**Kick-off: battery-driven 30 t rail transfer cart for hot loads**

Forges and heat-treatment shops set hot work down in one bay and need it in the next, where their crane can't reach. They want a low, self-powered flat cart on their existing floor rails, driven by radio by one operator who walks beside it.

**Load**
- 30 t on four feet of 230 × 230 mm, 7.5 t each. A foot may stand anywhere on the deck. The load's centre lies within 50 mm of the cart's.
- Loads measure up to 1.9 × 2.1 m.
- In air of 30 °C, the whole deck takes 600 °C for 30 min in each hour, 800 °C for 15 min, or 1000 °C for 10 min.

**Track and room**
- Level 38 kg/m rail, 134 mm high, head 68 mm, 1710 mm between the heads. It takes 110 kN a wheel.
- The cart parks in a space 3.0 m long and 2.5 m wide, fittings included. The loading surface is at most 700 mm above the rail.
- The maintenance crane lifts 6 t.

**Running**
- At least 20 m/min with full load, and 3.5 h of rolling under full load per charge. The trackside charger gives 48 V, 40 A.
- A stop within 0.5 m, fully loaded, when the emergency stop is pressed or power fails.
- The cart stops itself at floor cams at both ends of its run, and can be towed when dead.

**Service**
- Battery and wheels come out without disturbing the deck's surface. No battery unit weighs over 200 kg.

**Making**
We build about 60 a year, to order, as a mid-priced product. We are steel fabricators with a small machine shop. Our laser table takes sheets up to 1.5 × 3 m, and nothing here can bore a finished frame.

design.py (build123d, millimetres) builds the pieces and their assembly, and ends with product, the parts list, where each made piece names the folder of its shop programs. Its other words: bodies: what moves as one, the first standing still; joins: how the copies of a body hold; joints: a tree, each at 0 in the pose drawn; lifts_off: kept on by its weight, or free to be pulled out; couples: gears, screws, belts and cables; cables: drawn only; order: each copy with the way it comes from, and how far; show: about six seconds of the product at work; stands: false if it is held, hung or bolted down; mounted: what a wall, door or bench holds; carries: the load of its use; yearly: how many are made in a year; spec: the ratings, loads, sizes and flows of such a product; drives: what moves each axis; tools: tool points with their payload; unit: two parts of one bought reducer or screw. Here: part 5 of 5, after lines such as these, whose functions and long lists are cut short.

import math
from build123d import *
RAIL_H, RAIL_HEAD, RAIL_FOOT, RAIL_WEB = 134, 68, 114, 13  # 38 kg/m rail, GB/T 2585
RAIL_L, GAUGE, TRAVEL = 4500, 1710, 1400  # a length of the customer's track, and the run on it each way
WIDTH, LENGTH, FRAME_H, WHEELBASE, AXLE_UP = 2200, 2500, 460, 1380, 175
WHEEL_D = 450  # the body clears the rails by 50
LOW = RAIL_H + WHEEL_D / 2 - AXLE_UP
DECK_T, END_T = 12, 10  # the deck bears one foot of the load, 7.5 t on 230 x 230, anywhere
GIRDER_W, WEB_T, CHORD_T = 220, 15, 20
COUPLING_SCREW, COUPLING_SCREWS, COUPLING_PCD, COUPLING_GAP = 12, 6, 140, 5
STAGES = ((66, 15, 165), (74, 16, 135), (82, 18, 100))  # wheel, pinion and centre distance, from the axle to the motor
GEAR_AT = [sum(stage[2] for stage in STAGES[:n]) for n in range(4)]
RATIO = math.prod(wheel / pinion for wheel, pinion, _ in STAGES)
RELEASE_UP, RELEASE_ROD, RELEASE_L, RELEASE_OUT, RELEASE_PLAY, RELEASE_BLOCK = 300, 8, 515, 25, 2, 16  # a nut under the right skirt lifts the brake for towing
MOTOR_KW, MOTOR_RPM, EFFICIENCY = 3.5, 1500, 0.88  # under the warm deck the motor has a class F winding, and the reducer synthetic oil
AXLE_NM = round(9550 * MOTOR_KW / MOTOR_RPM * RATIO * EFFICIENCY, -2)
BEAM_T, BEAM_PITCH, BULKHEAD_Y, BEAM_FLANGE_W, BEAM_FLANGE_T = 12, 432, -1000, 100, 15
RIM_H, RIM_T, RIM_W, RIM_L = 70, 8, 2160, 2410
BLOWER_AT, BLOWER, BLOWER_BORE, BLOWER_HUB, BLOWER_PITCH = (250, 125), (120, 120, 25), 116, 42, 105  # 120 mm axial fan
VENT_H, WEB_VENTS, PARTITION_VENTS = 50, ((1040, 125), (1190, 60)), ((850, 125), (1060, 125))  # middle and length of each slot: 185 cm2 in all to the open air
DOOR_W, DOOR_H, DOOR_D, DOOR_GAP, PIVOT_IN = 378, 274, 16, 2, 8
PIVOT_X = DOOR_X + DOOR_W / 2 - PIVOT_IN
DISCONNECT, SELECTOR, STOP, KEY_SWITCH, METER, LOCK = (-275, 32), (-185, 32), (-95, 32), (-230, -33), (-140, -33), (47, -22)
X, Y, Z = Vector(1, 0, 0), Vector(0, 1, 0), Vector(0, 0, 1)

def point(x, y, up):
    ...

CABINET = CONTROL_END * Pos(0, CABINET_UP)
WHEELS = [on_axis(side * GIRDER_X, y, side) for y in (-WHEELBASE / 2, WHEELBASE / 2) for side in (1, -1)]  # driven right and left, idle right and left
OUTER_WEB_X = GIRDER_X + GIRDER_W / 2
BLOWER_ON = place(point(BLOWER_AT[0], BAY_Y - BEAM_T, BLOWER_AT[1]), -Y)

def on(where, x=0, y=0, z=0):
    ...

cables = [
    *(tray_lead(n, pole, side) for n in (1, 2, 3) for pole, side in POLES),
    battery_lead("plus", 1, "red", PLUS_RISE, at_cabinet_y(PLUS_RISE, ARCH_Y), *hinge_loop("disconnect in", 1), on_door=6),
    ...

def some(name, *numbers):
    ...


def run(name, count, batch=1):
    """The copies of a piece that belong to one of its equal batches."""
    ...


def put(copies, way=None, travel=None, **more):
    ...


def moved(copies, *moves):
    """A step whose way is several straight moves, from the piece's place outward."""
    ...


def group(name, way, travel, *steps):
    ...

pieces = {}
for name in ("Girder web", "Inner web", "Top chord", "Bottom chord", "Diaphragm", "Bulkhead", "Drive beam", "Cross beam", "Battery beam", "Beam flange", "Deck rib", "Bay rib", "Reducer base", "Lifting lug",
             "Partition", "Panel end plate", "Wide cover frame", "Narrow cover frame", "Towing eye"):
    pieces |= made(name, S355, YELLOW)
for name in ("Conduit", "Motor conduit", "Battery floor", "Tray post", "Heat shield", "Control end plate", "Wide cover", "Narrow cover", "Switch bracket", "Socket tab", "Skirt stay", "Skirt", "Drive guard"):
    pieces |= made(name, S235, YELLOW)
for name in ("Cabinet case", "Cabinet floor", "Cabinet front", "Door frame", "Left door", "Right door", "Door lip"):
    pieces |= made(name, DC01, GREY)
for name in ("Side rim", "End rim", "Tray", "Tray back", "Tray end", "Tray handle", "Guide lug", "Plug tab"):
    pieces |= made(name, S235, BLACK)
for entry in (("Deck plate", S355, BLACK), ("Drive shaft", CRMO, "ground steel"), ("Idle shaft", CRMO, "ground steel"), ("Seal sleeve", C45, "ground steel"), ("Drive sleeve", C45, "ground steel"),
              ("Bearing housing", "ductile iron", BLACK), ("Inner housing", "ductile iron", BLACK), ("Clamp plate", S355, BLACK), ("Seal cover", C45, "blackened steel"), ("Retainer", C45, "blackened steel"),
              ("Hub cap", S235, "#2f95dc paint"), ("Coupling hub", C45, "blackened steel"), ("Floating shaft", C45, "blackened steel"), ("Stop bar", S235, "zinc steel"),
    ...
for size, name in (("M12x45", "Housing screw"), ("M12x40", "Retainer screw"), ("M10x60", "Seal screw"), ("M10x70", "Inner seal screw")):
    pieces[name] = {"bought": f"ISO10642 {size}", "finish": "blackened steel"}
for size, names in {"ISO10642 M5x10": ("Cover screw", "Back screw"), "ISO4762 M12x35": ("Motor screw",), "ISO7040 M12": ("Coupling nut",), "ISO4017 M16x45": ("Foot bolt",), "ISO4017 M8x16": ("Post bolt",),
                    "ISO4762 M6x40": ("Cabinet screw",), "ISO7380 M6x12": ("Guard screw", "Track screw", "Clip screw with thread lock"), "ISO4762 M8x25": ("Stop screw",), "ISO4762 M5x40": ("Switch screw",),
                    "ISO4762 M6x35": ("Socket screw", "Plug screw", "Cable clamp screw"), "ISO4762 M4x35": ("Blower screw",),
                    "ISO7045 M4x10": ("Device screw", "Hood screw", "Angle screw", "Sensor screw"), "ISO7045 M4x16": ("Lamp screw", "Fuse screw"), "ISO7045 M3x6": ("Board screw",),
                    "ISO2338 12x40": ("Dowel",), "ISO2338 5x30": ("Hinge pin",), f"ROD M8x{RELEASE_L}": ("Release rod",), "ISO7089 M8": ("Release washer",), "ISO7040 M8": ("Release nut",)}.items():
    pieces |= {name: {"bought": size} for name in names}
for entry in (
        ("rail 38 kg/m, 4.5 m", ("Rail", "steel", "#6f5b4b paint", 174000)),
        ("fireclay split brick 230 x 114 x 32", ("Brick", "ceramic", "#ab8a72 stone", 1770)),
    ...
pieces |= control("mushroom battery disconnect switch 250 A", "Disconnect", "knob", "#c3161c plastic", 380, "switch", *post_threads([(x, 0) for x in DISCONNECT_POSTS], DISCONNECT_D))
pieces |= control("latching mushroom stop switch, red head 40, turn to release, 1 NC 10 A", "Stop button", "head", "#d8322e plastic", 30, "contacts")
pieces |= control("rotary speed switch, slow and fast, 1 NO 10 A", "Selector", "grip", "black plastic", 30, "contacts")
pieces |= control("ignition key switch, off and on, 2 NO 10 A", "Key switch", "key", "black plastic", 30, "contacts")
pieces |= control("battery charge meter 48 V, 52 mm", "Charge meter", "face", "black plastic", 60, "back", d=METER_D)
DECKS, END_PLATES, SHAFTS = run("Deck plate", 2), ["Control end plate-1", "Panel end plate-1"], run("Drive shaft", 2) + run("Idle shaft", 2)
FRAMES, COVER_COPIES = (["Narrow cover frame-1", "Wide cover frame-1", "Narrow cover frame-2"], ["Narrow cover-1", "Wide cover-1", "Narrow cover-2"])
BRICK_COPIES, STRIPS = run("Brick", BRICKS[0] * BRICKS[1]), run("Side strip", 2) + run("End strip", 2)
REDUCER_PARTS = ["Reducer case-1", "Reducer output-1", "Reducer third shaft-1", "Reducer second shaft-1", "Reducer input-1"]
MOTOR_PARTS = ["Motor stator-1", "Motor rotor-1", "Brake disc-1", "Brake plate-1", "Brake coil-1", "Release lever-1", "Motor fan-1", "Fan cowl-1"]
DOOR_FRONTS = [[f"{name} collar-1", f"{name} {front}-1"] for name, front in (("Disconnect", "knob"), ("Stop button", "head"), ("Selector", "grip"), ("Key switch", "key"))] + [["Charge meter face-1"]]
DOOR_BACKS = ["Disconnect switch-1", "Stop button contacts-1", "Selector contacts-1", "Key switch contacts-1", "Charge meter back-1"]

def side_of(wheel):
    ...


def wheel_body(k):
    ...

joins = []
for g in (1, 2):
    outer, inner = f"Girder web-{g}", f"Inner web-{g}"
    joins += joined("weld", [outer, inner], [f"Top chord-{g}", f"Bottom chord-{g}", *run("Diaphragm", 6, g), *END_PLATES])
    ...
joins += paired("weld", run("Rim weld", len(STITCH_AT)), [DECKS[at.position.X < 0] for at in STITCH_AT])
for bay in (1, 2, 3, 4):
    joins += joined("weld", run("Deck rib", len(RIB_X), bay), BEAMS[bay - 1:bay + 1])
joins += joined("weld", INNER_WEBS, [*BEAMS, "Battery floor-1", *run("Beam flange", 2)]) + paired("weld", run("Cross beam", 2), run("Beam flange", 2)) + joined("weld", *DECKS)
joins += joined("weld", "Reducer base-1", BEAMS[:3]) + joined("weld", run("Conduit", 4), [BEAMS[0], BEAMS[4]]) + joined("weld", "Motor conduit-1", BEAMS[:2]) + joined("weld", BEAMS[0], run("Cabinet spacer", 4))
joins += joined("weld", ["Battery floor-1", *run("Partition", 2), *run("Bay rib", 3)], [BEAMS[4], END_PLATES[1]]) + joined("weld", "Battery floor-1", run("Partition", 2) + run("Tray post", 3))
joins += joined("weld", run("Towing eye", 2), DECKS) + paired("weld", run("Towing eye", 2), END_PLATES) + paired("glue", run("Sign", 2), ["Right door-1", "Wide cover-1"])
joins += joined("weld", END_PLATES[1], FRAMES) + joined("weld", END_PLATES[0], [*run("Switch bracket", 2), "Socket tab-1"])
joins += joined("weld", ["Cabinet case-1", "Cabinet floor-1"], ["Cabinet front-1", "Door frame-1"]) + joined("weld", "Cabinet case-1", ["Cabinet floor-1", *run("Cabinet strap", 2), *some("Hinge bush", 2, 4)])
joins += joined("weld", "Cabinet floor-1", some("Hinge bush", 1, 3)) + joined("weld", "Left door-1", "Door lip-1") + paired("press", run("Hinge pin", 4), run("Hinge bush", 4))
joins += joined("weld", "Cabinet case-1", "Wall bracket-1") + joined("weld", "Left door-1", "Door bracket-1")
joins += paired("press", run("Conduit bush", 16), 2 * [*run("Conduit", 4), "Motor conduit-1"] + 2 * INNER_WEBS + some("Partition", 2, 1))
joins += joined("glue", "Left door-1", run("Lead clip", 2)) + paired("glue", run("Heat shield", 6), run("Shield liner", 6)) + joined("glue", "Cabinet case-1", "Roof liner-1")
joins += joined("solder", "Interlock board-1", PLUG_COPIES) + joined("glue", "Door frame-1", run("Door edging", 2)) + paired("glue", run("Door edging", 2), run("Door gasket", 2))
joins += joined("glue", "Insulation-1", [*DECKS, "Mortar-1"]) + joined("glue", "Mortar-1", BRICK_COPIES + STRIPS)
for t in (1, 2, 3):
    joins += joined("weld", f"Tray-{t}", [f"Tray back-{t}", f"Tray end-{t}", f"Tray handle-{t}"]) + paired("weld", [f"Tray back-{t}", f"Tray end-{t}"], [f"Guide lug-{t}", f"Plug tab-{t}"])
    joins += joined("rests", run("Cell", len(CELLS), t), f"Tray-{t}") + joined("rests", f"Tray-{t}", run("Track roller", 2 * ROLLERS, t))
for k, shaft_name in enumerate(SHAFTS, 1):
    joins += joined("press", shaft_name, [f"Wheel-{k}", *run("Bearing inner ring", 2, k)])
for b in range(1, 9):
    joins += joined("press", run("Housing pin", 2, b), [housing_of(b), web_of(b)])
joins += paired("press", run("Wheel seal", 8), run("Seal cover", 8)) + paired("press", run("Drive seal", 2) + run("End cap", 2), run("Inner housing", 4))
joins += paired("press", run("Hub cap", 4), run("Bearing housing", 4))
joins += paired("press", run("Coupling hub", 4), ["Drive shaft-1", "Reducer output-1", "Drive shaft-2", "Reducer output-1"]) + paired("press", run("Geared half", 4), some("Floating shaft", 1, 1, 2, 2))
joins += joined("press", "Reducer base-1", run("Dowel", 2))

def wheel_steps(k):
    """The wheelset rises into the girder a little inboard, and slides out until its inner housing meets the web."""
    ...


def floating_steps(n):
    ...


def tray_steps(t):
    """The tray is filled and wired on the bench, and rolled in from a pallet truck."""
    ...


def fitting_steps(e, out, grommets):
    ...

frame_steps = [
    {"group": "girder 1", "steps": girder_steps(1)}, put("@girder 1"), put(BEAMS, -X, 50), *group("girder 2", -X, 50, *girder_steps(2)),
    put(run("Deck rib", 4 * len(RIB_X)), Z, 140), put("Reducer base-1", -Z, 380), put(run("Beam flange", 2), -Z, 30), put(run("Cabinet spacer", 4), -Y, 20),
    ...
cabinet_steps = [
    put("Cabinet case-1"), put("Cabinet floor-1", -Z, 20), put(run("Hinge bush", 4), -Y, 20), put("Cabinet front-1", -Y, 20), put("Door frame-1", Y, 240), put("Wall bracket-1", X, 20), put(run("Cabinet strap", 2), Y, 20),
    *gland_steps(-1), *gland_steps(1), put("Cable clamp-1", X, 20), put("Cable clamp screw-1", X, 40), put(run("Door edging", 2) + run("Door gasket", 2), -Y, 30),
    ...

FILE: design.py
cart_steps = [
    {"group": "frame", "steps": frame_steps}, put("@frame"), moved(run("Conduit bush", 5), -Y * 20, -Z * 450), moved(some("Conduit bush", 6, 7, 8, 9), Y * 60, -Z * 100, Y * 520), moved("Conduit bush-10", Y * 20, -Z * 450),
    *(moved(f"Conduit bush-{n}", -side_of(n) * 20, -Z * 450) for n in (11, 12)), *(moved(f"Conduit bush-{n}", -side_of(n) * 100, -Z * 100, Y * 150) for n in (13, 14, 15, 16)),
    *(moved(run("Shield liner", 6)[n::2], (side * X - Z) * 5, -Z * 95, -side * X * 25, Y * 520) for n, side in enumerate((-1, 1))),
    *(step for k in (1, 2, 3, 4) for step in wheel_steps(k)),
    put("Charge socket-1", Y, 90), put(run("Socket screw", 2), X, 35), *group("cabinet", -Z, 350, *cabinet_steps), put(run("Cabinet screw", 4), Y, 45), put(run("Dowel", 2), -Z, 45),
    *group("drive", -Z, 380, put(REDUCER_PARTS), put(some("Coupling key", 2, 4), Z, 20), put("Coupling hub-2", X, 90), put("Coupling hub-4", -X, 90),
           *group("motor", X, 70, put(MOTOR_PARTS), put("Motor key-1", Z, 15)), put(run("Motor screw", 4), X, 40)),
    put(run("Foot bolt", 4), -Z, 50), *floating_steps(1), *floating_steps(2),
    put("Release rod-1", X, RELEASE_L), moved("Release nut-2", -X * 20, Y * 115, -Z * 350), put("Release washer-1", X, 30), put("Release nut-1", X, 30),
    put(run("Drive guard", 2), -Z, 20), put(run("Guard screw", 12), -Z, 15), put("Aerial-1", X, 25),
    moved(["Blower frame-1", "Blower rotor-1"], -Y * 20, -Z * 220), moved(run("Blower screw", 4), -Y * 45, -Z * 220), moved("Bay thermostat-1", -Y * 170, -Z * 400),
    *fitting_steps(1, -Y, run("Grommet", 5)), *fitting_steps(2, Y, some("Grommet", 6, 7, 8)),
    *(moved(copies, X * 100, Y * 150) for copies in ("Main fuse-1", run("Fuse screw", 2), some("Battery lug", 7, 8), run("Fuse bolt", 2))),
    *(step for n in (2, 1) for step in (put([f"Limit switch-{n}", f"Switch lever-{n}"], -Y, 60), put(run("Switch screw", 4, n), -X, 42))),
    *(step for t in (1, 2, 3) for step in tray_steps(t)), put(COVER_COPIES, Y, 20), put(run("Cover screw", 12), Y, 15), put("Sign-2", Y, 15),
    put("Insulation-1", Z, 80), put(STRIPS[:2], Z, 80), put(STRIPS[2:], Z, 80),
    put("Mortar-1", Z, 80), put(BRICK_COPIES, Z, 80)]  # the mortar is no solid piece: it is trowelled in wet, brick by brick
AXLE_TURNS = round(math.degrees(TRAVEL / (WHEEL_D / 2))) - 10


def hinge(name, at, axis=X, on_body="cart", **more):
    return {"name": name, "type": "hinge", "on": on_body, "moves": name, "at": list(at), "axis": list(axis), **more}


GEAR_BODIES = ["drive axle", "third shaft", "second shaft", "motor"]
bodies = {
    "track": run("Rail", 2),
    "drive axle": [*wheel_body(1), *wheel_body(2), *run("Drive sleeve", 2), *run("Coupling hub", 4), *run("Geared half", 4), *run("Coupling key", 8), *run("Coupling screw", 4 * COUPLING_SCREWS), *run("Coupling nut", 4 * COUPLING_SCREWS), *run("Floating shaft", 2), REDUCER_PARTS[1]],
    "third shaft": [REDUCER_PARTS[2]], "second shaft": [REDUCER_PARTS[3]], "motor": [REDUCER_PARTS[4], "Motor rotor-1", "Motor key-1", "Brake disc-1", "Motor fan-1"],
    "right idle wheel": wheel_body(3), "left idle wheel": wheel_body(4),
    "left door": ["Left door-1", "Door lip-1", *run("Lead clip", 2), *sum(DOOR_FRONTS, []), *DOOR_BACKS, *some("Cable lug", 9, 10), *some("Post bolt", 7, 8),
                  "Door bracket-1", "Cable clip-1", "Clip screw with thread lock-1"],
    "right door": ["Right door-1", "Lock body-1", "Lock nut-1", "Sign-1"], "lock": ["Lock barrel-1", "Lock cam-1"]}


def copies_in(steps):
    return [name for step in steps for name in (copies_in(step["steps"]) if "group" in step else step["put"]) if name[0] != "@"]


# The levers of the limit switches and the brake, the door's knobs and key, the battery's fan and the trays' rollers move within their units, and are drawn at rest
bodies["cart"] = [name for name in copies_in(cart_steps) if not any(name in body for body in bodies.values())]

product = {
    "name": "30 t rail transfer cart with a firebrick deck",
    "yearly": 60,
    "pieces": pieces,
    "bodies": bodies,
    "joins": joins,

    "joints": [
        # The cart runs as far as its track is laid; the track's buffers, and the floor cams that trip the limit switches, are the customer's
        {"name": "travel", "type": "slide", "on": "track", "moves": "cart", "at": [0, 0, RAIL_H], "axis": [0, 1, 0], "range": [-TRAVEL, TRAVEL], "lifts_off": True},
        *(hinge(name, point(0, at - WHEELBASE / 2, AXLE_UP)) for name, at in zip(GEAR_BODIES, GEAR_AT)),
        hinge("right idle wheel", WHEELS[2].position), hinge("left idle wheel", WHEELS[3].position),
        hinge("right door", on(CABINET, PIVOT_X, 0, -PIVOT_IN), Z, range=[0, 90], after={"lock": 90}, holds_by="hand"),
        hinge("left door", on(CABINET, -PIVOT_X, 0, -PIVOT_IN), -Z, range=[0, 90], after={"lock": 90, "right door": 90}, holds_by="hand"),
        hinge("lock", on(CABINET, *LOCK), Y, "right door", range=[0, 90], holds_by=["Lock barrel-1", "Lock body-1"])],
    "couples": [
        {"follows": "travel", "drive": "drive axle", "friction": True, "between": ["Rail-1", "Wheel-1"]},
        {"follows": "right idle wheel", "drive": "travel", "friction": True, "between": ["Wheel-3", "Rail-1"]},
        {"follows": "left idle wheel", "drive": "travel", "friction": True, "between": ["Wheel-4", "Rail-2"]},
        *({"follows": GEAR_BODIES[n + 1], "drive": GEAR_BODIES[n], "ratio": -wheel / pinion, "between": [REDUCER_PARTS[n + 2], REDUCER_PARTS[n + 1]], "unit": True} for n, (wheel, pinion, _) in enumerate(STAGES))],
    "drives": [{"joint": "drive axle", "by": ["Motor stator-1", "Motor rotor-1"], "rated": AXLE_NM, "peak": 2 * AXLE_NM, "speed": round(6 * MOTOR_RPM / RATIO), "brake": True}],
    "tools": [{"on": "Brick-1", "at": list(point(0, 0, FRAME_H + DECK_T + RIM_H)), "payload_kg": 30000}],
    "carries": [{"on": DECKS, "newtons": 294000}],  # the load lies on the bricks, which spread it over the deck plates
    "cables": cables,
    "order": [put(run("Rail", 2)), *group("cart", Z, 200, *cart_steps)],
    "stands": False, "mounted": run("Rail", 2),  # the cart stands on its wheels; only the rails are fixed, by floor clips that are left out
    "show": [{"light": True, "seconds": 0.5}, {"move": {"drive axle": -AXLE_TURNS}, "seconds": 1.5}, {"move": {"drive axle": AXLE_TURNS}, "seconds": 2.5}, {"move": {"drive axle": 0}, "seconds": 1.5},
             {"light": False, "seconds": 0.2}, {"move": {"lock": 90}, "seconds": 0.3}, {"move": {"right door": 85}, "seconds": 0.6}, {"move": {"left door": 85}, "seconds": 0.6}],
    "spec": {"size": [RAIL_L, WIDTH, LOW + FRAME_H + DECK_T + RIM_H], "volts": 48,
             "watts": 4100, "run_hours": 3.5,  # the watts are the motor's at its rating; the hours are of rolling under full load, at 2400 W
             "flows": [{"of": "air", "in": list(on(BLOWER_ON, 0, BLOWER_BORE / 3, -BEAM_T / 2)), "out": list(point(side * (OUTER_WEB_X - WEB_T / 2), WEB_VENTS[0][0], FRAME_H - VENT_H / 2)), "bore": 30} for side in (1, -1)],
             "grams": 4600000 + 2 * 174000},
}
